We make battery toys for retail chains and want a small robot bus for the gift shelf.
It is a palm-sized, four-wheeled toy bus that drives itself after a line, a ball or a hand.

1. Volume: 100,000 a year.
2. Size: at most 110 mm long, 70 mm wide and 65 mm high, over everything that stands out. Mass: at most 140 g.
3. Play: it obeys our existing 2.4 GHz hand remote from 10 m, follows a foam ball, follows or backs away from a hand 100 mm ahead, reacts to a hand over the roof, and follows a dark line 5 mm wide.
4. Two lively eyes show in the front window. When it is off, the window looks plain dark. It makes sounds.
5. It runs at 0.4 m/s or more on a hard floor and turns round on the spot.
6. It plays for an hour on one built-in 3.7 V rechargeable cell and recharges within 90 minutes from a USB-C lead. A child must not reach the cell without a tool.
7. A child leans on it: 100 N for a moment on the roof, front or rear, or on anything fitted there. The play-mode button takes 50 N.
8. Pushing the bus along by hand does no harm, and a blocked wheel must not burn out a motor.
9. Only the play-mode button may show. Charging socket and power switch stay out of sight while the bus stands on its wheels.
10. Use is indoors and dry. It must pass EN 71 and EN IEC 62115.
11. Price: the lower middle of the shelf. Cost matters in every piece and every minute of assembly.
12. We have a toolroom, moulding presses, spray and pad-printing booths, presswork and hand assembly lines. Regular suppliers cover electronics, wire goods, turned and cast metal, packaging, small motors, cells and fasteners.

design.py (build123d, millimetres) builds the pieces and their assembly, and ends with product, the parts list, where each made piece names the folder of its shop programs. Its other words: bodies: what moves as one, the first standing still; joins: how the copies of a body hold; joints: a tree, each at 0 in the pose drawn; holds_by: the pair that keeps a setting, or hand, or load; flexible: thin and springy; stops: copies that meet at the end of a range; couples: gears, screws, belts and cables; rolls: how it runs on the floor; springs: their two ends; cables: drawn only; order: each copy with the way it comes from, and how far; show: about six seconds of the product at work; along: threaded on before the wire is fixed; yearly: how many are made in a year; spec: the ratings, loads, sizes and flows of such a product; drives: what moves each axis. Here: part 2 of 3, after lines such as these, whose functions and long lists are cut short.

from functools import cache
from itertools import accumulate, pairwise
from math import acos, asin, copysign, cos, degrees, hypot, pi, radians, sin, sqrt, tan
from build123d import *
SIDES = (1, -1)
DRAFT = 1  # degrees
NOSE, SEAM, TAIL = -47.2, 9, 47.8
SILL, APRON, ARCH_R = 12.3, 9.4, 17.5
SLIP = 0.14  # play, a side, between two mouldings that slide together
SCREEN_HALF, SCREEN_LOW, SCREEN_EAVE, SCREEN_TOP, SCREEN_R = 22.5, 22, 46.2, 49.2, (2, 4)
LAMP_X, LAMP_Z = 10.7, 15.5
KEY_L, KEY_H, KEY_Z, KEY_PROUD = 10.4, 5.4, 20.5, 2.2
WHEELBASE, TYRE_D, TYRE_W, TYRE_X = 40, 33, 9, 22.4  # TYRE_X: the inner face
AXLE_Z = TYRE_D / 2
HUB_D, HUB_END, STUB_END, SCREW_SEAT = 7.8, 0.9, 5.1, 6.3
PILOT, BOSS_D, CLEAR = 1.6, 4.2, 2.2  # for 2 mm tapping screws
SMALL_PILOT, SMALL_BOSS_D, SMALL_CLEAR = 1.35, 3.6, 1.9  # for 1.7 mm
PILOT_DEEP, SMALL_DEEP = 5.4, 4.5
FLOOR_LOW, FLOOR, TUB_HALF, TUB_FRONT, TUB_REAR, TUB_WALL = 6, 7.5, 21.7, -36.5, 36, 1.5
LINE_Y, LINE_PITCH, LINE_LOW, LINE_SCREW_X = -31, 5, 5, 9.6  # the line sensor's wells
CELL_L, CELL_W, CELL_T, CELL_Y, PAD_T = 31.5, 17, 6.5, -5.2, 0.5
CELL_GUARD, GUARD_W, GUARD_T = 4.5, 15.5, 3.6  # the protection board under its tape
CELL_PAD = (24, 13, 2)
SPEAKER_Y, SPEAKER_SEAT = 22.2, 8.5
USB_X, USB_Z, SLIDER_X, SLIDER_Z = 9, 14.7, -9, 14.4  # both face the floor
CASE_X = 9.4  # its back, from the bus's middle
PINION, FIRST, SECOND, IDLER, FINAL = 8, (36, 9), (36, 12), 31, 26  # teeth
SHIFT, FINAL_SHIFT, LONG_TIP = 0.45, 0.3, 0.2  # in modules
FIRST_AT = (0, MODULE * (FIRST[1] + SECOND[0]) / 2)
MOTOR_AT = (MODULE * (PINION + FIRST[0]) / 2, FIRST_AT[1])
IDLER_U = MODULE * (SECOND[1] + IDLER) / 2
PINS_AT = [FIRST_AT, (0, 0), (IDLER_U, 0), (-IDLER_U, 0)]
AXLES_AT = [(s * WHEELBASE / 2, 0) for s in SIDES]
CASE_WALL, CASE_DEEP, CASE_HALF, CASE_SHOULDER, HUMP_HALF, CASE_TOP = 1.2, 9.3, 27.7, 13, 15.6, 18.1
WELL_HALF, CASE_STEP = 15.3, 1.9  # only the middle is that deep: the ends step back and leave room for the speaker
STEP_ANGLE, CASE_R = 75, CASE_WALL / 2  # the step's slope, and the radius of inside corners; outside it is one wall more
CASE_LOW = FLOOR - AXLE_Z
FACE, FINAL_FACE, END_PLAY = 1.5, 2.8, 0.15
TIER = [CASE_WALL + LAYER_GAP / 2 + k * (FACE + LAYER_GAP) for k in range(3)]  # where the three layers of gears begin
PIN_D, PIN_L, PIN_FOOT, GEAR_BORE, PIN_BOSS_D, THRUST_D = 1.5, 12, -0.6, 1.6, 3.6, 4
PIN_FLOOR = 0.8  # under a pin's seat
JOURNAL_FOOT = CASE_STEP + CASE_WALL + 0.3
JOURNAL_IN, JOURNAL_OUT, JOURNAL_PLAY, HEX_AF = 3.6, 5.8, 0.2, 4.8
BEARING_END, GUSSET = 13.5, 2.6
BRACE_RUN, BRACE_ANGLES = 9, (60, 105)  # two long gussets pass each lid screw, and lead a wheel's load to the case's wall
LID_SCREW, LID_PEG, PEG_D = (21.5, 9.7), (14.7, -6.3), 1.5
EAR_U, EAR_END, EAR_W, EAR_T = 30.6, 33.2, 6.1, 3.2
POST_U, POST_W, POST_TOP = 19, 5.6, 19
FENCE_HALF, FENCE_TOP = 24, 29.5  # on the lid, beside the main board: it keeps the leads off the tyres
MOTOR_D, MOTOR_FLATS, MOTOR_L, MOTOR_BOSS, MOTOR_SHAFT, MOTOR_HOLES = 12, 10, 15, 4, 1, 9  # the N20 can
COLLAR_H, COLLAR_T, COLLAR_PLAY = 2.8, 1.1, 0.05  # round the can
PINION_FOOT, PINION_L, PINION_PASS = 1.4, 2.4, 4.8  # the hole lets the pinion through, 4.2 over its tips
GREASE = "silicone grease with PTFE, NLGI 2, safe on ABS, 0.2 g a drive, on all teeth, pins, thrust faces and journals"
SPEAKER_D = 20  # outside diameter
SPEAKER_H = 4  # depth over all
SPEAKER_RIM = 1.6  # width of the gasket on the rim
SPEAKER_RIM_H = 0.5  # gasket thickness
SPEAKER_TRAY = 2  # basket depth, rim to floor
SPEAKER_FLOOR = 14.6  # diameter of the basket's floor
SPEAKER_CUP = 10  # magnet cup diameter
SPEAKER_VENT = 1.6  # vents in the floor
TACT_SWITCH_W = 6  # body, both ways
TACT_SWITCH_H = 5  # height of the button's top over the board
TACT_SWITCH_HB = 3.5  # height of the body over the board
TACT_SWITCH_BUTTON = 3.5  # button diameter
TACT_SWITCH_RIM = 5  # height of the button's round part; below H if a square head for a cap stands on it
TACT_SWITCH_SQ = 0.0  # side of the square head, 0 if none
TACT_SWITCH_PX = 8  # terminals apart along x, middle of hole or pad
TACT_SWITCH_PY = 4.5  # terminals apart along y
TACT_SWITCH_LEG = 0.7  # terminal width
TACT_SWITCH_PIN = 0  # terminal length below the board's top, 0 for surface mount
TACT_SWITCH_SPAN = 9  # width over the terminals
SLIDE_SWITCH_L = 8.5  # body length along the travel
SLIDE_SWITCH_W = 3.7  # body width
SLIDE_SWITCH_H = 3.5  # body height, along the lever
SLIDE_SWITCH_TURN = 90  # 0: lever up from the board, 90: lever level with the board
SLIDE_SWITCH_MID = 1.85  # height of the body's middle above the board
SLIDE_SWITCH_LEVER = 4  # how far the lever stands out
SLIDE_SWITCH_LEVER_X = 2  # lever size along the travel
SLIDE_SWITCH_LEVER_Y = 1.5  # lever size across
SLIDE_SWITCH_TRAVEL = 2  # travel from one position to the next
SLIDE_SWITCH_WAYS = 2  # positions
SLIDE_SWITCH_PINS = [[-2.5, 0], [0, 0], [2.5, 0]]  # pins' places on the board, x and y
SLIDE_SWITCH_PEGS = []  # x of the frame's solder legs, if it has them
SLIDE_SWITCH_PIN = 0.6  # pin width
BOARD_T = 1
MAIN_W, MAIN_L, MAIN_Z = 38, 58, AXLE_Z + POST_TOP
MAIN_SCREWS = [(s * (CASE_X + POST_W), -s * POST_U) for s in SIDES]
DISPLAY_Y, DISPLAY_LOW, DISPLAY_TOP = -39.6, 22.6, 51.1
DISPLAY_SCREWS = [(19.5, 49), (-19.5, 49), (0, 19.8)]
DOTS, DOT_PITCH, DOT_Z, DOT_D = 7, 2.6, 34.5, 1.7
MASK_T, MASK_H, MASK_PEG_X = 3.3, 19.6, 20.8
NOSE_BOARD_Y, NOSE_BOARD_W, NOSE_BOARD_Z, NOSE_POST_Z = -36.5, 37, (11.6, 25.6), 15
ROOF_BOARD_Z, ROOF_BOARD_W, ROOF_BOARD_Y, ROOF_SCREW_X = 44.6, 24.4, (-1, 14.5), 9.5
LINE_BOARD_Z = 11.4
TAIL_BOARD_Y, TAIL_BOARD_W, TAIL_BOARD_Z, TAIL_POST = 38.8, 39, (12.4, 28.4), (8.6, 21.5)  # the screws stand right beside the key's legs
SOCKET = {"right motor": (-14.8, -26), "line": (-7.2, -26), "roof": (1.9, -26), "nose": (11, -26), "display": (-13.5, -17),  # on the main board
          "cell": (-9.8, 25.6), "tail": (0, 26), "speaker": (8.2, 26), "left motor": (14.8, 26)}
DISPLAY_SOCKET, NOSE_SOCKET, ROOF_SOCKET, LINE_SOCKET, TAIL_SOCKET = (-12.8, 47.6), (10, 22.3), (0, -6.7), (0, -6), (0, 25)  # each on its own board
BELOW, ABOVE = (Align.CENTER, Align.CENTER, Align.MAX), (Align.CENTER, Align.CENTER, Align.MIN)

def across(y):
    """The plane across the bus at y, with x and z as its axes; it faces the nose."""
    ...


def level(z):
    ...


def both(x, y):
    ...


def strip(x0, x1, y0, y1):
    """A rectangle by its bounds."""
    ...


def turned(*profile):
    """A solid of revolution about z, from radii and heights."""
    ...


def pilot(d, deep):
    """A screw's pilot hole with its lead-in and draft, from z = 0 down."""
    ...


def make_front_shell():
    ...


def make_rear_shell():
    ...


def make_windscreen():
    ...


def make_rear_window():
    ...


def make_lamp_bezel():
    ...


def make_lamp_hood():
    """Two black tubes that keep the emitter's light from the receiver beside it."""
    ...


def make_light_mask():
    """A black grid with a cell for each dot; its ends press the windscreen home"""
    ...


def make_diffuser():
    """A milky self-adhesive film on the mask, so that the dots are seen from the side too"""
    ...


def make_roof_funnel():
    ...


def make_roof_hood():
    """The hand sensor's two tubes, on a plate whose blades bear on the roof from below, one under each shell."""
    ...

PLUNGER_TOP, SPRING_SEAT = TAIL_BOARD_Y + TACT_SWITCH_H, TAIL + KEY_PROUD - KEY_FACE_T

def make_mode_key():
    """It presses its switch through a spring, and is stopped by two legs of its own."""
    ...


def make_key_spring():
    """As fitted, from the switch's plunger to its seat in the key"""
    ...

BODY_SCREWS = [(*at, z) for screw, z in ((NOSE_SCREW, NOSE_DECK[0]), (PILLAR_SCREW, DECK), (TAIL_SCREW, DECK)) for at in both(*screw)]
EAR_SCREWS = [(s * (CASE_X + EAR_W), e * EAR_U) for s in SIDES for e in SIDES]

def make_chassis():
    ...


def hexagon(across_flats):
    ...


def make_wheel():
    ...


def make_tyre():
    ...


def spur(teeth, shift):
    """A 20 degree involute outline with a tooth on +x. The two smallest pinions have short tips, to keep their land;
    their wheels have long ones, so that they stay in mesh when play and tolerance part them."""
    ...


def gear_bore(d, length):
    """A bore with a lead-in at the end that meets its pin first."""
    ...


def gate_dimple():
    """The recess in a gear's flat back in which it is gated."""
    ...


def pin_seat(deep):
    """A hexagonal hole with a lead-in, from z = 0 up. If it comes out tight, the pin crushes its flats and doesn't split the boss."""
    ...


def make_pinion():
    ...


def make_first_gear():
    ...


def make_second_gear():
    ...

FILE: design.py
def make_idler():
    with BuildPart() as idler:
        extrude(spur(IDLER, -FINAL_SHIFT), FINAL_FACE)
        with Locations((0, 0, FINAL_FACE)):
            Cylinder(PIN_BOSS_D / 2, END_PLAY, align=ABOVE)  # keeps the teeth off the lid
        add(gear_bore(GEAR_BORE, FINAL_FACE + END_PLAY), mode=Mode.SUBTRACT)
        add(gate_dimple(), mode=Mode.SUBTRACT)
    return idler.part


STUB_TIP = TYRE_X + STUB_END - CASE_X - TIER[2]


def make_axle_gear():
    """The last gear, with a journal on each side and the hexagon that drives the wheel."""
    foot, shoulder, inner, outer = JOURNAL_FOOT - TIER[2], BEARING_END + 0.3 - TIER[2], JOURNAL_IN / 2, JOURNAL_OUT / 2
    with BuildPart() as gear:
        extrude(spur(FINAL, FINAL_SHIFT), FINAL_FACE)
        add(turned((0, foot), (inner - 0.3, foot), (inner, foot + 0.3), (inner, 0), (inner, FINAL_FACE), (outer + 0.8, FINAL_FACE), (outer + 0.8, FINAL_FACE + END_PLAY),
                   (outer, FINAL_FACE + END_PLAY), (outer, shoulder - 0.15), (outer - 0.15, shoulder), (0, shoulder)))
        with BuildPart(mode=Mode.PRIVATE) as stub:
            extrude(level(shoulder) * hexagon(HEX_AF + 0.05), STUB_TIP - shoulder, taper=DRAFT / 2)
            add(turned((0, shoulder), (outer, shoulder), (outer, STUB_TIP - 0.7), (outer - 0.7, STUB_TIP), (0, STUB_TIP)), mode=Mode.INTERSECT)
        add(stub.part)
        with Locations((0, 0, STUB_TIP)):
            add(pilot(PILOT, PILOT_DEEP + 0.6), mode=Mode.SUBTRACT)
        core = STUB_TIP - PILOT_DEEP - 1.8
        add(turned((0, foot), (0.7, foot), (0.6, core), (0, core)), mode=Mode.SUBTRACT)  # cored to an even wall
    return gear.part


def case_outline(inset=0.0):
    with BuildSketch() as outline:
        add(strip(-CASE_HALF + inset, CASE_HALF - inset, CASE_LOW + inset, CASE_SHOULDER - inset))
        add(strip(-HUMP_HALF + inset, HUMP_HALF - inset, 0, CASE_TOP - inset))
        fillet(outline.vertices().filter_by(lambda v: abs(v.X) > HUMP_HALF + 1 or v.Y > CASE_SHOULDER + 1), 3 - inset)
    return outline.sketch


MOTOR_SCREWS = [(MOTOR_AT[0], MOTOR_AT[1] + s * MOTOR_HOLES / 2) for s in SIDES]
EAR_V = SILL - AXLE_Z


def case_tray(outline, back, radius):
    """From the case's rim down to a flat back with round edges."""
    with BuildPart() as tray:
        extrude(level(CASE_DEEP) * outline, back - CASE_DEEP)
        draft(tray.faces().filter_by(lambda f: abs(f.normal_at().Z) < 0.5), level(CASE_DEEP), -0.6)
        fillet(tray.faces().sort_by(Axis.Z)[0].edges(), radius)
    return tray.part


def case_body(outline, inset=0.0):
    """The case as a solid, so far inside its outer face: a deep middle, and a rounded step up to each end."""
    radius, top = CASE_R + CASE_WALL - inset, WELL_HALF - inset * tan(radians(STEP_ANGLE / 2))
    foot, reach = top - CASE_STEP / tan(radians(STEP_ANGLE)), WELL_HALF + CASE_R
    with BuildPart() as body:
        add(case_tray(outline, inset, radius))
        with BuildSketch(Plane.XZ) as middle:
            with BuildLine():
                Polyline(*corners((foot, inset - 0.02), (top, CASE_STEP + inset), (reach, CASE_STEP + inset), (reach, CASE_DEEP)), close=True)
            make_face()
            fillet(middle.vertices().filter_by(lambda v: abs(abs(v.X) - top) < 0.01), CASE_R + inset)
            fillet(middle.vertices().group_by(Axis.Y)[0], radius)
        extrude(amount=2 * CASE_TOP, both=True, mode=Mode.INTERSECT)
        add(case_tray(outline, CASE_STEP + inset, radius))
    return body.part


def can_outline(grow=0.0):
    with BuildSketch() as outline:
        Circle(MOTOR_D / 2 + grow)
        Rectangle(MOTOR_FLATS + 2 * grow, 2 * MOTOR_D, mode=Mode.INTERSECT)
    return outline.sketch


def make_gear_case():
    room = CASE_DEEP - CASE_STEP - CASE_WALL
    with BuildSketch() as hollow:  # the room, less the bosses for the lid's screws and pegs
        add(case_outline(CASE_WALL))
        for (u, v), d, wall in ((LID_SCREW, BOSS_D, CASE_SHOULDER), (LID_PEG, PIN_BOSS_D, CASE_LOW)):
            for s in SIDES:
                with Locations((s * u, v)):
                    Circle(d / 2, mode=Mode.SUBTRACT)
                add(strip(s * u - d / 2, s * u + d / 2, v, wall), mode=Mode.SUBTRACT)
    with BuildPart() as collar:  # it centres the motor and takes its torque
        extrude(can_outline(COLLAR_PLAY + COLLAR_T), -COLLAR_H)
        extrude(can_outline(COLLAR_PLAY), -COLLAR_H, mode=Mode.SUBTRACT)
        chamfer(collar.faces().sort_by(Axis.Z)[0].inner_wires()[0].edges(), 0.4)
    with BuildPart() as case:
        add(case_body(case_outline()))
        extrude(Pos(*MOTOR_AT) * can_outline(COLLAR_PLAY + COLLAR_T), CASE_STEP)  # the motor's seat stays flat where the step rounds off
        add(case_body(hollow.sketch, CASE_WALL), mode=Mode.SUBTRACT)
        with Locations(*[(*at, CASE_DEEP) for at in both(*LID_SCREW)]):
            add(pilot(PILOT, room), mode=Mode.SUBTRACT)
        with Locations(*[(*at, CASE_DEEP) for at in both(*LID_PEG)]):
            add(pilot(PEG_D + SLIP, room), mode=Mode.SUBTRACT)
        with Locations(*PINS_AT):  # a boss under each pin, and a thrust face round it
            Cylinder(PIN_BOSS_D / 2, PIN_FLOOR - PIN_FOOT, align=BELOW)
            Cylinder(THRUST_D / 2, TIER[0] - END_PLAY, align=ABOVE)
        for at, keep, top in (((0, 0), strip(-3, 3, -3, 0), TIER[1]), *(((s * IDLER_U, 0), strip(s * IDLER_U, s * 12, -3, 3), TIER[2]) for s in SIDES)):
            with BuildSketch(level(TIER[0] - END_PLAY)):  # half bosses lift the other gears to their layers, clear of the wheel below
                with Locations(at):
                    Circle(THRUST_D / 2)
                add(keep, mode=Mode.INTERSECT)
                with Locations(at):
                    Circle(PIN_D / 2 + 0.22, mode=Mode.SUBTRACT)
            extrude(amount=top - TIER[0], taper=0.6)
        with Locations(*[Location((*at, TIER[0] - END_PLAY), (180, 0, 0)) for at in PINS_AT]):
            add(pin_seat(TIER[0] - END_PLAY - PIN_FOOT), mode=Mode.SUBTRACT)
        with Locations(*AXLES_AT):  # inner bearings of the axles
            bore, floor, top = (JOURNAL_IN + JOURNAL_PLAY) / 2, CASE_STEP + CASE_WALL, TIER[2] - END_PLAY
            add(turned((bore - 0.02, floor), (bore + 1.3, floor), (bore + 1.2, top), (bore + 0.3, top), (bore + 0.02, top - 0.3)))
        with Locations(MOTOR_AT):  # the motor's seat: its collar, a hole with a lead-in for the pinion, and two for its screws
            add(collar.part)
            add(gear_bore(PINION_PASS, CASE_WALL), mode=Mode.SUBTRACT)
        with BuildSketch():
            with Locations(*MOTOR_SCREWS):
                Circle(0.9)
        extrude(amount=CASE_WALL, mode=Mode.SUBTRACT)
        with BuildSketch(level(CASE_DEEP)):  # ears for the chassis screws
            for s in SIDES:
                add(strip(s * (CASE_HALF - 0.6), s * EAR_END, EAR_V - 0.03, EAR_V + EAR_T + 0.03))
        extrude(amount=-room, taper=0.55)
        with Locations(*[Location((u, EAR_V, EAR_W), (90, 0, 0)) for u, _ in both(EAR_U, 0)]):
            Cylinder(CLEAR / 2, 4 * EAR_T, mode=Mode.SUBTRACT)
        with Locations(*[Location((u, v, POST_W), (-90, 0, 0)) for u, v in both(POST_U, POST_TOP)]):  # posts for the main board
            add(turned((0, 0), (BOSS_D / 2, 0), (BOSS_D / 2 + 0.1, CASE_SHOULDER - POST_TOP - 0.4), (0, CASE_SHOULDER - POST_TOP - 0.4)))
            add(pilot(PILOT, PILOT_DEEP + 0.4), mode=Mode.SUBTRACT)
    return case.part


def gusset(run, toe=0):
    """A rib on the gear lid, from an axle's bearing so far along +x, where it is `toe` high."""
    root = (JOURNAL_OUT + JOURNAL_PLAY) / 2 + 1
    with BuildPart() as rib:
        with BuildSketch(Plane.XZ):
            with BuildLine():
                Polyline((root - 0.5, CASE_WALL / 2), (root + run, CASE_WALL / 2), (root + run, CASE_WALL + toe), (root, CASE_WALL + GUSSET), (root - 0.5, CASE_WALL + GUSSET), close=True)
            make_face()
        extrude(amount=0.5, both=True)
    return rib.part


def make_gear_lid():
    """Its inner face lies on z = 0."""
    pin_end, bearing, bore = PIN_FOOT + PIN_L - CASE_DEEP, BEARING_END - CASE_DEEP, (JOURNAL_OUT + JOURNAL_PLAY) / 2
    spacer = TIER[2] + 0.05 - CASE_DEEP
    with BuildPart() as fence:  # half a wall further out than the plate, so that the main board drops in between the two
        with BuildSketch(level(CASE_WALL / 2)):
            add(strip(-FENCE_HALF, FENCE_HALF, CASE_SHOULDER - 1, FENCE_TOP))
            fillet(vertices().group_by(Axis.Y)[-1], 4)
            add(case_outline(1), mode=Mode.SUBTRACT)
        extrude(amount=CASE_WALL)
        chamfer(fence.faces().sort_by(Axis.Z)[0].edges().filter_by(lambda e: e.center().Y > CASE_TOP), 0.4)
    with BuildPart() as lid:
        with BuildSketch():
            add(case_outline())
            with Locations(*both(*LID_SCREW)):
                Circle(CLEAR / 2, mode=Mode.SUBTRACT)
        extrude(amount=CASE_WALL)
        add(fence.part)
        with Locations(*PINS_AT):
            Cylinder(PIN_BOSS_D / 2, pin_end + 0.2 + PIN_FLOOR, align=ABOVE)
        with Locations(FIRST_AT):
            Cylinder(PIN_BOSS_D / 2, -spacer, align=BELOW)
        for at in PINS_AT:
            low = spacer if at == FIRST_AT else 0
            with Locations((*at, low)):
                add(pin_seat(pin_end + 0.2 - low), mode=Mode.SUBTRACT)
        with Locations(*AXLES_AT):  # outer bearings of the axles; below them lies the tub's rim
            add(turned((0, 0), (bore + 1.05, 0), (bore + 0.95, bearing), (0, bearing)))
            with PolarLocations(0, 2):
                add(gusset(GUSSET))
            add(turned((0, 0), (bore + 0.3, 0), (bore + 0.02, 0.3), (bore - 0.02, bearing), (0, bearing)), mode=Mode.SUBTRACT)
        with Locations(*[Location(at, 90 + s * (angle - 90)) for s, at in zip(SIDES, AXLES_AT) for angle in BRACE_ANGLES]):
            add(gusset(BRACE_RUN, 0.8))
        with Locations(*both(*LID_PEG)):
            add(turned((0, 0), (PEG_D / 2, 0), (PEG_D / 2, -2.5), (PEG_D / 2 - 0.25, -2.8), (0, -2.8)))
    return lid.part


# ---------------------------------------------------------------- Boards and the cell's pad

def plate(outline, holes):
    """A bare board from its corners and its holes (x, y, diameter)."""
    with BuildPart() as board:
        with BuildSketch():
            with BuildLine():
                Polyline(*outline, close=True)
            make_face()
            fillet(vertices(), BOARD_R)
            for x, y, d in holes:
                with Locations((x, y)):
                    Circle(d / 2, mode=Mode.SUBTRACT)
        extrude(amount=BOARD_T)
    return board.part


def corners(*right):
    """A symmetric outline from its right half."""
    return [*right, *[(-x, y) for x, y in reversed(right)]]


BOARD_R = 1
MAIN_BOARD = corners((MAIN_W / 2, -MAIN_L / 2), (MAIN_W / 2, MAIN_L / 2)), [(*at, CLEAR) for at in MAIN_SCREWS]
DISPLAY_BOARD = (corners((3, DISPLAY_SCREWS[2][1] - 2.4), (3, DISPLAY_LOW), (SCREEN_HALF + 0.5, DISPLAY_LOW), (SCREEN_HALF + 0.5, DISPLAY_TOP - 2), (SCREEN_HALF - 1.2, DISPLAY_TOP)),
                 [(*at, SMALL_CLEAR) for at in DISPLAY_SCREWS] + [(*at, PEG_D) for at in both(MASK_PEG_X, DOT_Z)])
NOSE_BOARD = corners(*[(NOSE_BOARD_W / 2, z) for z in NOSE_BOARD_Z]), [(0, NOSE_POST_Z, SMALL_CLEAR)]
ROOF_BOARD = corners(*[(ROOF_BOARD_W / 2, y - SEAM) for y in ROOF_BOARD_Y]), [(*at, SMALL_CLEAR) for at in both(ROOF_SCREW_X, 0)]
LINE_BOARD = corners((8.5, -9.2), (8.5, -3), (LINE_SCREW_X + 2.5, -3), (LINE_SCREW_X + 2.5, 3.4)), [(*at, SMALL_CLEAR) for at in both(LINE_SCREW_X, 0)]
TAIL_BOARD = (corners(*[(TAIL_BOARD_W / 2, z) for z in TAIL_BOARD_Z]),
              [(*at, SMALL_CLEAR) for at in both(*TAIL_POST)] + [(x - SLIDER_X, y + SLIDER_Z, 0.9) for x, y in SLIDE_SWITCH_PINS])


def make_main_board():
    return plate(*MAIN_BOARD)


def make_display_board():
    return plate(*DISPLAY_BOARD)


def make_nose_board():
    return plate(*NOSE_BOARD)


def make_roof_board():
    return plate(*ROOF_BOARD)


def make_line_board():
    return plate(*LINE_BOARD)


def make_tail_board():
    return plate(*TAIL_BOARD)


def make_cell_pad():
    with BuildPart() as pad:
        with BuildSketch():
            RectangleRounded(*CELL_PAD)
        extrude(amount=PAD_T)
    return pad.part


# ---------------------------------------------------------------- Bought parts

def cross_recess(head, top):
    with BuildPart() as recess:
        with BuildSketch(level(top)):
            Rectangle(0.62 * head, 0.14 * head)
            Rectangle(0.14 * head, 0.62 * head)
        extrude(amount=-0.3 * head)
        add(turned((0, top), (0.33 * head, top), (0.1 * head, top - 0.3 * head), (0, top - 0.3 * head)), mode=Mode.INTERSECT)
    return recess.part


def pan_screw(d, length, head, high, point):
    with BuildPart() as screw:
        with BuildSketch(Plane.XZ):
            with BuildLine():
                Polyline((0.33 * head, high), (0, high), (0, -length), (max(d / 2 - point, 0.1 * d), -length), (d / 2, point - length), (d / 2, 0), (head / 2, 0), (head / 2, 0.5 * high))
                RadiusArc((head / 2, 0.5 * high), (0.33 * head, high), -0.8 * high)
            make_face()
        revolve(axis=Axis.Z)
        add(cross_recess(head, high), mode=Mode.SUBTRACT)
    return screw.part


def make_screw():
    return pan_screw(2, 6, 3.8, 1.66, 1.6)


def make_board_screw():
    return pan_screw(1.7, 5, 3.2, 1.41, 1.36)


def make_drive_screw():
    return pan_screw(2, 8, 3.8, 1.66, 1.6)


def make_motor_screw():
    return pan_screw(1.6, 3, 3.2, 1.3, 0.19)


def make_body_screw():
    with BuildPart() as screw:
        add(turned((0, 0), (2, 0), (1, -1), (1, -3.6), (0.1, -6), (0, -6)))
        add(cross_recess(3.6, 0), mode=Mode.SUBTRACT)
    return screw.part


def make_gear_pin():
    with BuildPart() as pin:
        Cylinder(PIN_D / 2, PIN_L, align=ABOVE)
        chamfer(pin.edges().filter_by(GeomType.CIRCLE), 0.15)
    return pin.part


MOTOR_TAG = 4.2  # the solder tags, from the axis


def make_motor():
    """Its front lies on z = 0, with the flats toward x."""
    with BuildPart() as motor:
        extrude(can_outline(), -MOTOR_L)
        fillet(motor.faces().sort_by(Axis.Z)[-1].edges(), 0.3)
        Cylinder(MOTOR_BOSS / 2, 0.8, align=ABOVE)
        with Locations((0, 0, -MOTOR_L)):
            Cylinder(2.4, 1, align=BELOW)  # rear bearing
            with Locations((0, MOTOR_TAG), (0, -MOTOR_TAG)):
                Box(1.5, 0.3, 1.8, align=BELOW)
        with Locations((0, 0, 0.8)):
            Cylinder(MOTOR_SHAFT / 2 + 0.02, 12, align=BELOW, mode=Mode.SUBTRACT)
        with Locations((0, MOTOR_HOLES / 2), (0, -MOTOR_HOLES / 2)):
            Cylinder(0.8, 2.4, align=BELOW, mode=Mode.SUBTRACT)
    return motor.part


def make_motor_shaft():
    with BuildPart() as shaft:
        with Locations((0, 0, PINION_FOOT + PINION_L)):
            Cylinder(MOTOR_SHAFT / 2, PINION_FOOT + PINION_L + 11.1, align=BELOW)
        chamfer(shaft.edges().sort_by(Axis.Z)[-1], 0.1)
        with BuildSketch(level(PINION_FOOT + 0.4)):  # the straight knurl that bites into the pinion
            with PolarLocations(MOTOR_SHAFT / 2 - 0.05, 12):
                RegularPolygon(0.08, 3)
        extrude(amount=PINION_L - 0.7)
    return shaft.part


def make_cell():
    with BuildPart() as cell:
        with Locations((0, -CELL_GUARD / 2)):
            Box(CELL_W, CELL_L - CELL_GUARD, CELL_T, align=ABOVE)
        fillet(cell.edges().filter_by(Axis.Y), 0.3 * CELL_T)
        fillet(cell.faces().sort_by(Axis.Y)[0].edges(), 0.12 * CELL_T)
    return cell.part


def make_cell_guard():
    with BuildPart() as guard:
        with Locations((0, (CELL_L - CELL_GUARD) / 2, CELL_T / 2)):
            Box(GUARD_W, CELL_GUARD, GUARD_T)
        fillet(guard.faces().sort_by(Axis.Y)[-1].edges(), 0.5)
    return guard.part

def make_speaker_basket():
    a, b, g = SPEAKER_D / 2 - SPEAKER_RIM - 0.8, SPEAKER_FLOOR / 2, -SPEAKER_RIM_H
    with BuildPart() as basket:
        with BuildSketch(Plane.XZ):  # 0.5 mm sheet, pressed to a tray with a flat rim
            with BuildLine():
                Polyline((0, -SPEAKER_TRAY), (b, -SPEAKER_TRAY), (a, g), (SPEAKER_D / 2, g), (SPEAKER_D / 2, g - 0.5), (a + 0.5, g - 0.5), (b + 0.4, -SPEAKER_TRAY - 0.5), (0, -SPEAKER_TRAY - 0.5), close=True)
            make_face()
        revolve(axis=Axis.Z)
        with PolarLocations((SPEAKER_CUP + SPEAKER_FLOOR) / 4, 6):
            Cylinder(SPEAKER_VENT / 2, 100, mode=Mode.SUBTRACT)
        with Locations((0, 0, -SPEAKER_H)):
            Cylinder(SPEAKER_CUP / 2, SPEAKER_H - SPEAKER_TRAY, align=(Align.CENTER, Align.CENTER, Align.MIN))  # the magnet in its cup
        fillet(basket.edges().group_by(Axis.Z)[0], 0.5)
    return basket.part


def make_speaker_cone():
    a, g, c = SPEAKER_D / 2 - SPEAKER_RIM, -SPEAKER_RIM_H, SPEAKER_CUP * 0.36
    roll, low = 0.07 * SPEAKER_D, -SPEAKER_TRAY + 0.6
    with BuildPart() as cone:
        with BuildSketch(Plane.XZ):  # rim, roll, cone and dome: one curve drawn twice, 0.25 mm apart
            with BuildLine():
                for up in (0, 0.25):
                    Line((a - 0.02, g + up), (a - 0.8, g + up))
                    ThreePointArc((a - 0.8, g + up), (a - 0.8 - roll / 2, g + up + 0.1 * roll), (a - 0.8 - roll, g + up))
                    Line((a - 0.8 - roll, g + up), (c, low + up))
                    ThreePointArc((c, low + up), (c / 2, low + up + 0.19 * c), (0, low + up + 0.25 * c))
                Line((a - 0.02, g), (a - 0.02, g + 0.25))
                Line((0, low + 0.25 * c), (0, low + 0.25 * c + 0.25))
            make_face()
        revolve(axis=Axis.Z)
    return cone.part


def make_speaker_gasket():
    with BuildPart() as gasket:
        Cylinder(SPEAKER_D / 2, SPEAKER_RIM_H, align=(Align.CENTER, Align.CENTER, Align.MAX))
        Cylinder(SPEAKER_D / 2 - SPEAKER_RIM, SPEAKER_RIM_H, align=(Align.CENTER, Align.CENTER, Align.MAX), mode=Mode.SUBTRACT)
    return gasket.part


def make_speaker_terminals():
    wide = (SPEAKER_FLOOR - SPEAKER_CUP) / 2 - 0.6
    with BuildPart() as terminals:
        with Locations((0, -(SPEAKER_FLOOR + SPEAKER_CUP) / 4, -SPEAKER_TRAY - 0.5)):
            Box(SPEAKER_CUP * 0.38, wide, 0.6, align=(Align.CENTER, Align.CENTER, Align.MAX))
        with Locations((-SPEAKER_CUP * 0.1, -(SPEAKER_FLOOR + SPEAKER_CUP) / 4, -SPEAKER_TRAY - 1.1), (SPEAKER_CUP * 0.1, -(SPEAKER_FLOOR + SPEAKER_CUP) / 4, -SPEAKER_TRAY - 1.1)):
            Cylinder(min(wide, SPEAKER_CUP * 0.2) * 0.4, 0.2, align=(Align.CENTER, Align.CENTER, Align.MAX))  # solder
    return terminals.part


def make_tact_switch_body():
    side, pin = TACT_SWITCH_W / 2, TACT_SWITCH_PX / 2
    leg = [(side - 0.3, 1), (side - 0.3, 1.3), (side + 0.7, 1.3), (side + 0.7, 0.3), (TACT_SWITCH_SPAN / 2, 0.3), (TACT_SWITCH_SPAN / 2, 0), (side + 0.4, 0), (side + 0.4, 1)]
    if TACT_SWITCH_PIN:  # kinked, so that it holds in the board until it is soldered
        leg = [(side - 0.3, 1), (side - 0.3, 1.3), (pin + 0.15, 1.3), (pin + 0.15, 0), (TACT_SWITCH_SPAN / 2, -1), (pin + 0.15, -2), (pin + 0.1, -TACT_SWITCH_PIN),
               (pin - 0.1, -TACT_SWITCH_PIN), (pin - 0.15, -2), (TACT_SWITCH_SPAN / 2 - 0.3, -1), (pin - 0.15, 0), (pin - 0.15, 1)]
    with BuildPart() as body:
        with Locations((0, 0, (TACT_SWITCH_HB - 0.4) / 2)):
            Box(TACT_SWITCH_W, TACT_SWITCH_W, TACT_SWITCH_HB - 0.4)
        with Locations((0, 0, TACT_SWITCH_HB - 0.2)):
            Box(TACT_SWITCH_W - 0.3, TACT_SWITCH_W - 0.3, 0.4)  # the steel cover
        with Locations(*[(s * 0.38 * TACT_SWITCH_W, t * 0.38 * TACT_SWITCH_W, TACT_SWITCH_HB + 0.1) for s in (-1, 1) for t in (-1, 1)]):
            Cylinder(0.07 * TACT_SWITCH_W, 0.2)  # the pegs that rivet it on
        with Locations((0, 0, TACT_SWITCH_HB)):
            Cylinder(TACT_SWITCH_BUTTON / 2 + 0.1, 2.6, mode=Mode.SUBTRACT)
        for y in (-TACT_SWITCH_PY / 2, TACT_SWITCH_PY / 2):
            with BuildSketch(Plane.XZ.offset(y)):
                with BuildLine():
                    Polyline(*leg, close=True)
                make_face()
                mirror(about=Plane.YZ)
            extrude(amount=TACT_SWITCH_LEG / 2, both=True)
    return body.part


def make_tact_switch_button():
    with BuildPart() as button:
        with Locations((0, 0, TACT_SWITCH_HB - 0.8)):
            Cylinder(TACT_SWITCH_BUTTON / 2, TACT_SWITCH_RIM - TACT_SWITCH_HB + 0.8, align=(Align.CENTER, Align.CENTER, Align.MIN))
        chamfer(button.faces().sort_by(Axis.Z)[-1].edges(), 0.15)
        if TACT_SWITCH_SQ:
            with Locations((0, 0, (TACT_SWITCH_RIM + TACT_SWITCH_H) / 2)):
                Box(TACT_SWITCH_SQ, TACT_SWITCH_SQ, TACT_SWITCH_H - TACT_SWITCH_RIM)  # a cap presses onto it
    return button.part


def make_slide_switch_body():
    run = SLIDE_SWITCH_TRAVEL * (SLIDE_SWITCH_WAYS - 1)
    with BuildPart() as body:
        with Locations(Location((0, 0, SLIDE_SWITCH_MID), (SLIDE_SWITCH_TURN, 0, 0))):
            Box(SLIDE_SWITCH_L - 0.4, SLIDE_SWITCH_W - 0.4, SLIDE_SWITCH_H)  # base
            with Locations((0, 0, 0.4)):
                Box(SLIDE_SWITCH_L, SLIDE_SWITCH_W, SLIDE_SWITCH_H - 0.8)  # steel frame folded round it
            with Locations((0, 0, SLIDE_SWITCH_H / 2)):
                Box(SLIDE_SWITCH_LEVER_X + run + 0.2, SLIDE_SWITCH_LEVER_Y + 0.2, 2, mode=Mode.SUBTRACT)
        with Locations(*[(x, y, -1.2) for x, y in SLIDE_SWITCH_PINS]):
            Box(SLIDE_SWITCH_PIN, 0.4, 4)
        for x in SLIDE_SWITCH_PEGS:
            with Locations((x, 0, -1)):
                Box(0.3, 1.1, 4)
    return body.part


def make_slide_switch_lever():
    with BuildPart() as lever:  # drawn at the -x end of its travel
        with Locations(Location((-SLIDE_SWITCH_TRAVEL * (SLIDE_SWITCH_WAYS - 1) / 2, 0, SLIDE_SWITCH_MID), (SLIDE_SWITCH_TURN, 0, 0))):
            with Locations((0, 0, SLIDE_SWITCH_H / 2 - 0.95)):
                Box(SLIDE_SWITCH_LEVER_X, SLIDE_SWITCH_LEVER_Y, SLIDE_SWITCH_LEVER + 0.95, align=(Align.CENTER, Align.CENTER, Align.MIN))
    return lever.part


# ---------------------------------------------------------------- Places

DRIVE = {s: Plane((s * CASE_X, 0, AXLE_Z), x_dir=(0, s, 0), z_dir=(s, 0, 0)).location for s in SIDES}
MAIN_AT = Pos(0, 0, MAIN_Z)
DISPLAY_AT = across(DISPLAY_Y + BOARD_T).location
NOSE_AT = across(NOSE_BOARD_Y + BOARD_T).location
ROOF_AT = Pos(0, SEAM, ROOF_BOARD_Z - BOARD_T)
LINE_AT = Location((0, LINE_Y, LINE_BOARD_Z + BOARD_T), (180, 0, 0))
TAIL_AT = Plane((0, TAIL_BOARD_Y - BOARD_T, 0), x_dir=(-1, 0, 0), z_dir=(0, 1, 0)).location
OTHER_LAMP = Pos(0, 0, LAMP_Z) * Rot(0, 180, 0) * Pos(0, 0, -LAMP_Z)
FROM_BELOW = Rot(180, 0, 0)
SPEAKER_AT = Pos(0, SPEAKER_Y, SPEAKER_SEAT) * FROM_BELOW


def meshed(angle, teeth, other, toward):
    """How a gear of `other` teeth stands when it meshes, in that direction, with one at `angle`."""
    return toward + 180 + 180 / other - (angle - toward) * teeth / other


FIRST_TURN = meshed(0, SECOND[0], FIRST[1], 90)
PINION_TURN = meshed(FIRST_TURN, FIRST[0], PINION, 0)
IDLER_TURN = {e: meshed(0, SECOND[1], IDLER, 90 - 90 * e) for e in SIDES}
PETAL_TURN = {-1: 7, 1: -3}
AXLE_TURN = {e: min((meshed(IDLER_TURN[e], IDLER, FINAL, 90 - 90 * e) + k * 360 / FINAL for k in range(FINAL)), key=lambda a: abs((a - PETAL_TURN[e] + 36) % 72 - 36)) for e in SIDES}
CORNERS = [(s, s * e) for s in SIDES for e in (-1, 1)]  # drive and end of it: front left, rear left, front right, rear right


def on_axle(s, e, out):
    return DRIVE[s] * Pos(e * WHEELBASE / 2, 0, out) * Rot(0, 0, AXLE_TURN[e])


if __name__ == "__main__":
    screw, board_screw, drive_screw, motor_screw, body_screw, pin = make_screw(), make_board_screw(), make_drive_screw(), make_motor_screw(), make_body_screw(), make_gear_pin()
    bezel, hood, wheel, tyre = make_lamp_bezel(), make_lamp_hood(), make_wheel(), make_tyre()
    case, lid, motor, shaft = make_gear_case(), make_gear_lid(), make_motor(), make_motor_shaft()
    pinion, first, second, idler, axle = make_pinion(), make_first_gear(), make_second_gear(), make_idler(), make_axle_gear()
    assembly = Compound(children=[
        Location() * make_chassis(),  # Chassis-1
        Location() * make_front_shell(),  # Front shell-1
        Location() * make_rear_shell(),  # Rear shell-1
        Location() * make_windscreen(),  # Windscreen-1
        Location() * make_rear_window(),  # Rear window-1
        *[place * bezel for place in (Location(), OTHER_LAMP)],  # Lamp bezel
        *[place * hood for place in (Location(), OTHER_LAMP)],  # Lamp hood
        Location() * make_light_mask(),  # Light mask-1
        across(DISPLAY_Y - MASK_T).location * Pos(0, DOT_Z) * make_diffuser(),  # Diffuser-1
        Location() * make_roof_funnel(),  # Roof funnel-1
        Pos(0, SEAM, ROOF_BOARD_Z) * make_roof_hood(),  # Roof hood-1
        Location() * make_mode_key(),  # Mode key-1
        Location((0, PLUNGER_TOP, KEY_Z), (-90, 0, 0)) * make_key_spring(),  # Key spring-1
        *[on_axle(s, e, TYRE_X - CASE_X) * wheel for s, e in CORNERS],  # Wheel
        *[on_axle(s, e, TYRE_X - CASE_X) * tyre for s, e in CORNERS],  # Tyre
        *[on_axle(s, e, TYRE_X - CASE_X + SCREW_SEAT) * screw for s, e in CORNERS],  # Wheel screw
        *[DRIVE[s] * case for s in SIDES],  # Gear case
        *[DRIVE[s] * Pos(0, 0, CASE_DEEP) * lid for s in SIDES],  # Gear lid
        *[DRIVE[s] * Pos(*MOTOR_AT) * motor for s in SIDES],  # Motor
        *[DRIVE[s] * Pos(*MOTOR_AT) * shaft for s in SIDES],  # Motor shaft
        *[DRIVE[s] * Pos(*MOTOR_AT, PINION_FOOT) * Rot(0, 0, PINION_TURN) * pinion for s in SIDES],  # Pinion
        *[DRIVE[s] * Pos(*FIRST_AT, TIER[0]) * Rot(0, 0, FIRST_TURN) * first for s in SIDES],  # First gear
        *[DRIVE[s] * Pos(0, 0, TIER[1]) * second for s in SIDES],  # Second gear
        *[DRIVE[s] * Pos(e * IDLER_U, 0, TIER[2]) * Rot(0, 0, IDLER_TURN[e]) * idler for s, e in CORNERS],  # Idler
        *[on_axle(s, e, TIER[2]) * axle for s, e in CORNERS],  # Axle gear
        *[DRIVE[s] * Pos(*at, PIN_FOOT) * pin for s in SIDES for at in PINS_AT],  # Gear pin
        *[DRIVE[s] * Pos(*at, CASE_WALL) * motor_screw for s in SIDES for at in MOTOR_SCREWS],  # Motor screw
        *[DRIVE[s] * Pos(*at, CASE_DEEP + CASE_WALL) * screw for s in SIDES for at in both(*LID_SCREW)],  # Lid screw
        *[Pos(*at, SILL + EAR_T) * drive_screw for at in EAR_SCREWS],  # Drive screw
        *[Pos(*at, MAIN_Z + BOARD_T) * screw for at in MAIN_SCREWS],  # Main board screw
        *[Pos(*at) * FROM_BELOW * body_screw for at in BODY_SCREWS],  # Body screw
        MAIN_AT * make_main_board(),  # Main board-1
        DISPLAY_AT * make_display_board(),  # Display board-1
        NOSE_AT * make_nose_board(),  # Nose board-1
        ROOF_AT * make_roof_board(),  # Roof board-1
        LINE_AT * make_line_board(),  # Line board-1
        TAIL_AT * make_tail_board(),  # Tail board-1
        NOSE_AT * Pos(0, NOSE_POST_Z) * FROM_BELOW * board_screw,  # Board screw-1
        *[ROOF_AT * Pos(*at) * FROM_BELOW * board_screw for at in both(ROOF_SCREW_X, 0)],  # Board screw
        *[TAIL_AT * Pos(*at) * FROM_BELOW * board_screw for at in both(*TAIL_POST)],  # Board screw
        *[DISPLAY_AT * Pos(*at) * FROM_BELOW * board_screw for at in DISPLAY_SCREWS],  # Board screw
        *[LINE_AT * Pos(*at) * FROM_BELOW * board_screw for at in both(LINE_SCREW_X, 0)],  # Board screw
        TAIL_AT * Pos(0, KEY_Z, BOARD_T) * Rot(0, 0, 90) * make_tact_switch_body(),  # Key switch-1
        TAIL_AT * Pos(0, KEY_Z, BOARD_T) * make_tact_switch_button(),  # Key switch plunger-1
        TAIL_AT * Pos(-SLIDER_X, SLIDER_Z, BOARD_T) * make_slide_switch_body(),  # Power switch-1
        TAIL_AT * Pos(-SLIDER_X, SLIDER_Z, BOARD_T) * make_slide_switch_lever(),  # Power slider-1
        Pos(0, CELL_Y - CELL_GUARD / 2, FLOOR) * Rot(0, 0, 90) * make_cell_pad(),  # Cell pad-1
        Pos(0, CELL_Y, FLOOR + PAD_T) * make_cell(),  # Cell-1
        Pos(0, CELL_Y, FLOOR + PAD_T) * make_cell_guard(),  # Cell guard-1
        SPEAKER_AT * make_speaker_basket(),  # Speaker-1
        SPEAKER_AT * make_speaker_cone(),  # Speaker cone-1
        SPEAKER_AT * make_speaker_gasket(),  # Speaker gasket-1
        SPEAKER_AT * make_speaker_terminals(),  # Speaker terminals-1
    ])


# ---------------------------------------------------------------- The product

UP, DOWN, AHEAD, BEHIND = [0, 0, 1], [0, 0, -1], [0, -1, 0], [0, 1, 0]
HAND = {1: "left", -1: "right"}
AXLE = {1: "front", 0: "rear"}


def made(name, material, finish):
    return {name: {"folder": name.lower().replace(" ", "_"), "material": material, "finish": finish}}


def tapped(at):
    return {"male": False, "d": 1.6, "pitch": 0.35, "from": [0, at, 0], "to": [0, at, -2.4]}


def point(s, u, v, w=0):
    """A point of a drive unit, in the bus."""
    return [s * (CASE_X + w), s * u, AXLE_Z + v]


def hinge(name, at):
    return {"name": name, "type": "hinge", "on": "body", "moves": name, "at": at, "axis": [1, 0, 0]}


def mesh(follows, drive, ratio, follower, driver):
    return {"follows": follows, "drive": drive, "ratio": -ratio, "between": [follower, driver]}


def put(copies, way=None, travel=15):
    return {"put": copies.split(", "), **({"from": way, "travel": travel} if way else {})}


def each(piece, *numbers):
    return ", ".join(f"{piece}-{n}" for n in numbers)


bodies, joints, couples, joins, drive_steps, wheel_steps = {"body": ["Chassis-1"]}, [], [], [], [], []
for n, s in enumerate(SIDES, 1):
    hand, out, front, rear = HAND[s], [s, 0, 0], 2 * n - 1, 2 * n
    for k in (front, rear):
        e, corner = CORNERS[k - 1][1], f"{AXLE[k % 2]} {hand}"
        bodies[f"{corner} wheel"] = [f"{piece}-{k}" for piece in ("Axle gear", "Wheel", "Tyre", "Wheel screw")]
        bodies[f"{corner} idler"] = [f"Idler-{k}"]
        joints += [hinge(f"{corner} wheel", point(s, e * WHEELBASE / 2, 0, BEARING_END)), hinge(f"{corner} idler", point(s, e * IDLER_U, 0, TIER[2]))]
        joins.append([f"Tyre-{k}", f"Wheel-{k}", "press"])  # stretched over the rim's rib; drawn as moulded, and so into the rim
        wheel_steps += [{"group": f"{corner} wheel", "steps": [put(f"Wheel-{k}"), put(f"Tyre-{k}", [-s, 0, 0])]}, put(f"@{corner} wheel", out), put(f"Wheel screw-{k}", out)]
    bodies.update({f"{hand} second gear": [f"Second gear-{n}"], f"{hand} first gear": [f"First gear-{n}"], f"{hand} rotor": [f"Motor shaft-{n}", f"Pinion-{n}"]})
    joints += [hinge(f"{hand} second gear", point(s, 0, 0, TIER[1])), hinge(f"{hand} first gear", point(s, *FIRST_AT, TIER[0])), hinge(f"{hand} rotor", point(s, *MOTOR_AT))]
    couples += [mesh(f"front {hand} idler", f"front {hand} wheel", FINAL / IDLER, f"Idler-{front}", f"Axle gear-{front}"),
                mesh(f"{hand} second gear", f"front {hand} idler", IDLER / SECOND[1], f"Second gear-{n}", f"Idler-{front}"),
                mesh(f"rear {hand} idler", f"{hand} second gear", SECOND[1] / IDLER, f"Idler-{rear}", f"Second gear-{n}"),
                mesh(f"rear {hand} wheel", f"rear {hand} idler", IDLER / FINAL, f"Axle gear-{rear}", f"Idler-{rear}"),
                mesh(f"{hand} first gear", f"{hand} second gear", SECOND[0] / FIRST[1], f"First gear-{n}", f"Second gear-{n}"),
                mesh(f"{hand} rotor", f"{hand} first gear", FIRST[0] / PINION, f"Pinion-{n}", f"First gear-{n}")]
    pins = range(4 * n - 3, 4 * n + 1)  # shut in between the blind holes of case and lid
    joins.append([f"Pinion-{n}", f"Motor shaft-{n}", "press"])
    drive_steps += [
        {"group": f"{hand} motor", "steps": [put(f"Motor-{n}, Motor shaft-{n}"), put(f"Pinion-{n}", out)]},
        {"group": f"{hand} drive", "steps": [
            put(f"Gear case-{n}"), put(each("Gear pin", *pins), out), put(f"@{hand} motor", [-s, 0, 0]), put(each("Motor screw", front, rear), out),
            put(f"First gear-{n}", out), put(f"Second gear-{n}", out), put(each("Idler", front, rear), out), put(each("Axle gear", front, rear), out),
            {**put(f"Gear lid-{n}", out), "grease": GREASE}, put(each("Lid screw", front, rear), out)]},  # the gears are greased before the lid goes on
        put(f"@{hand} drive", UP, 40), put(each("Drive screw", front, rear), UP, 30)]

WIRE_D, SOCKET_H, SOCKET_MID = 0.7, 2.9, 1.5
ROOF_SOCKET_Z = ROOF_BOARD_Z - BOARD_T - SOCKET_MID
COLOURS = ("red", "black", "blue", "yellow", "white", "green")  # from pin 1 on
HALF_TWIST, TWIST_RUN = "half twist", 14  # a lead turns over on a straight run at least so long


def strand(path, aside):
    """One wire of a lead, so far from its middle in x. At a half twist it winds round the straight run to the other side."""
    points = []
    for k, step in enumerate(path):
        if step == HALF_TWIST:
            start, end = Vector(path[k - 1][0]), Vector(path[k + 1][0])
            run = end - start
            for angle in (60, 120):
                out = Vector(aside, 0, 0).rotate(Axis((0, 0, 0), run), angle)
                points.append((start + run * angle / 180 + out, (run + pi * run.normalized().cross(out)).normalized()))
            aside = -aside
        else:
            (x, y, z), way = step
            points.append(((x + aside, y, z), way))
    return [["body", list(at), list(way)] for at, way in points]


def lead(ways, *path, pin_1=-1, pitch=1, d=WIRE_D, colours=COLOURS):
    """Wires side by side along a path of points with their directions; where it starts, pin 1 lies on that side in x."""
    return [{"d": d, "finish": f"{colours[k]} plastic", "through": strand(path, pin_1 * ((ways - 1) / 2 - k) * pitch)} for k in range(ways)]


def into(name, high=SOCKET_H, twisted=False):
    """Up past the main board's edge, and over into its socket."""
    x, y = SOCKET[name]
    way, top, r = (1 if y > 0 else -1), MAIN_Z + BOARD_T + high, 3.4
    rise = [((x, y + 2 * way * r, top + 1 - TWIST_RUN), UP), HALF_TWIST] if twisted else [((x, y + 2 * way * r, MAIN_Z), UP)]
    return [*rise, ((x, y + 2 * way * r, top + 1), UP), ((x, y + way * r, top + 1 + r), [0, -way, 0]), ((x, y, top + 1), DOWN), ((x, y, top), DOWN)]


def motor_wire(s, pole):
    x, y, z = point(s, MOTOR_AT[0] + 0.75, MOTOR_AT[1] + pole * MOTOR_TAG, -MOTOR_L - 1.4)
    end = [((a + pole * s / 2, b, c), way) for (a, b, c), way in into(f"{HAND[s]} motor")]
    return lead(1, ((x, y, z), [0, s, 0]), ((-s * 4, s * 17, 25.5 + 2 * pole), [s * 0.7, s * 0.7, 0]), ((s * 8, s * 28, 26.5 + pole), [s * 0.7, s * 0.7, 0.2]), *end, colours=["red" if pole > 0 else "blue"])


def hairpin(x, y, z0, z1, way):
    """A half turn from one height to another, entered along y in that direction."""
    r = abs(z1 - z0) / 2
    return [((x, y, z0), [0, way, 0]), ((x, y + way * r, (z0 + z1) / 2), UP if z1 > z0 else DOWN), ((x, y, z1), [0, -way, 0])]


def down_into(name, z, way):
    """Along y at that height, and down into its socket on the main board."""
    (x, y), r = SOCKET[name], 2.5
    return [((x, y - way * r, z), [0, way, 0]), ((x, y, z - r), DOWN), ((x, y, MAIN_Z + BOARD_T + SOCKET_H), DOWN)]


# The four leads of the cabin are 90 to 100 long: they are plugged in from above while it lies on its side to the right of the chassis.
# Then they fold in their lanes between the fences of the gear lids.
LOOP_LOW, LOOP_HIGH, SIDE_LANE, ROOF_LANE = 44, 50, 15.8, -2.8
FOLDS = [ROOF_SOCKET_Z + 0.3 + 4.5 * k for k in range(3)]  # heights of the leads that lie in three layers
# Supply rails
#   VBAT 3.7 V: the protected cell behind a self-resetting fuse of 1.5 A; charged at 0.28 A (under 1 C) from VBUS by the TP4056, which watches the cell's thermistor
#   VBUS 5 V, 0.5 A: USB-C receptacle on the tail board, through the tail lead; the controller senses it, and keeps the motors off while the cell charges
#   VSW 3.7 V, 1.5 A: VBAT behind two P-channel transistors; the power slider opens them, and so stops both drives
#   +3V0 3.0 V, 0.1 A: regulator on VSW, for controller, radio and sensors
# Loads and inputs
#   left and right motor: one bridge each of four transistors on VSW (0.17 A at the rated torque, 0.6 A to start), two wires each; no brakes, encoders or fans
#   each motor has a self-resetting fuse of its own, which holds 0.2 A and trips by 0.4 A: a blocked one is cut back within seconds
#   display: scanning driver on VSW, four wires; speaker: sound chip on VSW, two wires
#   nose, line and roof sensors: emitters pulsed by one transistor, five receivers with daylight filters on the controller's analogue inputs; five wires each, one of the roof's spare
#   these three leads have one pin-out, so a swap does no harm; the display's plug is the only one with four ways
#   mode key, power slider, tail lamps and charging: the tail lead, six wires; the key is ignored while the bus reverses
#   the charger lights both tail lamps until the cell is full, with the slider on or off
# The controller's program, which follows the line and works all of these, isn't part of the design
# The five leads between boards are crimped pin 1 to pin 1, red on pin 1; those of line, nose, tail and display take a half twist between their sockets
# Each lead has a keyed plug for each of its sockets; the plugs aren't drawn, and the wires end at the sockets' mouths
cables = [
    *[wire for s in SIDES for pole in SIDES for wire in motor_wire(s, pole)],
    *lead(3, ((-4.5, CELL_Y + CELL_L / 2 - 2, FLOOR + PAD_T + (CELL_T + GUARD_T) / 2), UP), ((-5.5, 13, 17), BEHIND), ((-7, 26, 18.5), [0, 0.9, 0.4]), *into("cell", 5.7),
          pitch=2, d=1, colours=("red", "black", "white")),
    *lead(2, ((0, SPEAKER_Y + 6.2, SPEAKER_SEAT + 3.3), UP), ((4, 32.5, 23), [0.4, 0.2, 0.9]), *into("speaker")),
    *lead(5, ((LINE_SOCKET[0], LINE_Y - LINE_SOCKET[1], LINE_BOARD_Z + BOARD_T + SOCKET_H), UP), *into("line", twisted=True)),
    *lead(5, ((NOSE_SOCKET[0], NOSE_BOARD_Y + BOARD_T + SOCKET_MID, NOSE_SOCKET[1] + 2.6), UP), ((NOSE_SOCKET[0], -34, LOOP_HIGH - 4 - TWIST_RUN), UP), HALF_TWIST,
          ((NOSE_SOCKET[0], -34, LOOP_HIGH - 4), UP), ((NOSE_SOCKET[0], -30, LOOP_HIGH), BEHIND),
          ((SIDE_LANE, -12, LOOP_HIGH), BEHIND), *hairpin(SIDE_LANE, 1, LOOP_HIGH, LOOP_LOW, 1), ((SIDE_LANE, -5, LOOP_LOW), AHEAD), *down_into("nose", LOOP_LOW, -1)),
    *lead(6, ((TAIL_SOCKET[0], TAIL_BOARD_Y - BOARD_T - SOCKET_MID, TAIL_SOCKET[1] + 2.6), UP), ((TAIL_SOCKET[0], 42.5, FOLDS[0]), UP), ((TAIL_SOCKET[0], 42.5, FOLDS[2] - 3), UP),
          ((TAIL_SOCKET[0], 39.5, FOLDS[2]), AHEAD), *hairpin(TAIL_SOCKET[0], 21.5, FOLDS[2], FOLDS[1], -1), HALF_TWIST,
          *hairpin(TAIL_SOCKET[0], 38, FOLDS[1], FOLDS[0], 1), *down_into("tail", FOLDS[0], -1), pin_1=1),
    *lead(5, ((ROOF_SOCKET[0], SEAM + ROOF_SOCKET[1] - 2.6, ROOF_SOCKET_Z), AHEAD), ((ROOF_LANE, -15, FOLDS[0]), AHEAD), *hairpin(ROOF_LANE, -27, FOLDS[0], FOLDS[1], -1),
          *hairpin(ROOF_LANE, -3.5, FOLDS[1], FOLDS[2], 1), *down_into("roof", FOLDS[2], -1), pin_1=1),
    *lead(4, ((DISPLAY_SOCKET[0], DISPLAY_Y + BOARD_T + SOCKET_H, DISPLAY_SOCKET[1]), BEHIND), ((-SIDE_LANE, -15, LOOP_HIGH), BEHIND),
          *hairpin(-SIDE_LANE, 17, LOOP_HIGH, LOOP_LOW, 1), HALF_TWIST, ((-SIDE_LANE, -2, LOOP_LOW), AHEAD), *down_into("display", LOOP_LOW, -1)),
]

WHITE, BLACK, SMOKED, SILVER = "#f2f2f2 plastic", "#1a1a1a plastic", "#26292c plastic", "silver paint"
MOTOR = "small brushed DC motor N20, 3.7 V, 15000 rpm, 0.7 A stalled, knurled shaft"
CELL = "lithium polymer pouch cell 651730, 3.7 V, 300 mAh, discharge 5 C, charge 1 C, with protection board and thermistor"
SPEAKER = "small loudspeaker 20 x 4, 8 ohm, 0.5 W"
TACT = "tactile switch 6 x 6 x 5, surface mount, 3.5 N"
SLIDE = "slide switch SPDT, 8.5 x 3.7, 2 mm travel, lever 4, right angle"
MOTOR_RPM, MOTOR_RATED, MOTOR_STALL, EFFICIENCY = 12000, 0.00028, 0.0014, 0.66  # under load, N m, N m, of four greased meshes and their bearings
VOLTS, RATED_AMPS, MOTOR_OHMS, FUSE_OHMS = 3.7, 0.17, 5.3, 0.8
STALL_SHARE, SPEED_SHARE = MOTOR_OHMS / (MOTOR_OHMS + FUSE_OHMS), 1 - RATED_AMPS * FUSE_OHMS / (VOLTS - RATED_AMPS * MOTOR_OHMS)  # what a motor's fuse leaves of each

product = {
    "name": "Mini Bus line-following toy robot",
    "yearly": 100000,
    "pieces": {
        **made("Chassis", "ABS", BLACK), **made("Front shell", "ABS", WHITE), **made("Rear shell", "ABS", WHITE),
        **made("Windscreen", "PC", SMOKED), **made("Rear window", "PC", SMOKED),
        **made("Lamp bezel", "ABS", SILVER), **made("Lamp hood", "ABS", BLACK), **made("Light mask", "ABS", BLACK),
        **made("Roof funnel", "ABS", SILVER), **made("Roof hood", "ABS", BLACK), **made("Mode key", "ABS", WHITE), **made("Key spring", "spring steel", "steel"),
        **made("Wheel", "ABS", "#eeeef4 plastic"), **made("Tyre", "TPE", "black rubber"),
        **made("Gear case", "ABS", BLACK), **made("Gear lid", "ABS", BLACK),
        **made("Pinion", "acetal (POM)", "white plastic"), **made("First gear", "PA6", "#e8e0c8 plastic"), **made("Second gear", "acetal (POM)", "white plastic"),
        **made("Idler", "PA6", "#e8e0c8 plastic"), **made("Axle gear", "acetal (POM)", "white plastic"),
        **made("Main board", "FR4", "green"), **made("Display board", "FR4", "black"), **made("Nose board", "FR4", "black"),
        **made("Roof board", "FR4", "black"), **made("Line board", "FR4", "black"), **made("Tail board", "FR4", "black"),
        **made("Cell pad", "foam", "dark grey"), **made("Diffuser", "PET", "white plastic"),
        **{name: {"bought": "TAPPING 2x6", "finish": "nickel"} for name in ("Wheel screw", "Lid screw", "Main board screw")},
        "Drive screw": {"bought": "TAPPING 2x8"},
        "Board screw": {"bought": "TAPPING 1.7x5"},
        "Motor screw": {"bought": "ISO7045 M1.6x3"},  # bought with a locking patch on the thread
        "Body screw": {"bought": "countersunk tapping screw for plastics 2 x 6, cross recess", "material": "steel", "finish": "blackened steel", "grams": 0.14,
                       "threads": [{"male": True, "d": 2, "pitch": -0.9, "from": [0, 0, -1], "to": [0, 0, -6]}]},
        "Gear pin": {"bought": f"ISO2338 {PIN_D}x{PIN_L}"},
        "Motor": {"bought": MOTOR, "material": "steel", "finish": "zinc steel", "grams": 5, "threads": [tapped(s * MOTOR_HOLES / 2) for s in SIDES]},
        "Motor shaft": {"bought": MOTOR, "material": "steel", "finish": "steel", "grams": 0.1},
        "Cell": {"bought": CELL, "material": "foil pouch, lithium polymer", "finish": "silver foil", "grams": 7.2},
        "Cell guard": {"bought": CELL, "material": "circuit board under polyimide tape", "finish": "yellow tape", "grams": 0.5},
        "Speaker": {"bought": SPEAKER, "material": "zinc steel", "finish": "zinc steel", "grams": 2.4},
        "Speaker gasket": {"bought": SPEAKER, "material": "grey board", "finish": "grey", "grams": 0.04},
        "Speaker terminals": {"bought": SPEAKER, "material": "epoxy board with solder pads", "finish": "green", "grams": 0.01},
        "Speaker cone": {"bought": SPEAKER, "material": "polyester film", "finish": "black", "grams": 0.08, "flexible": True},
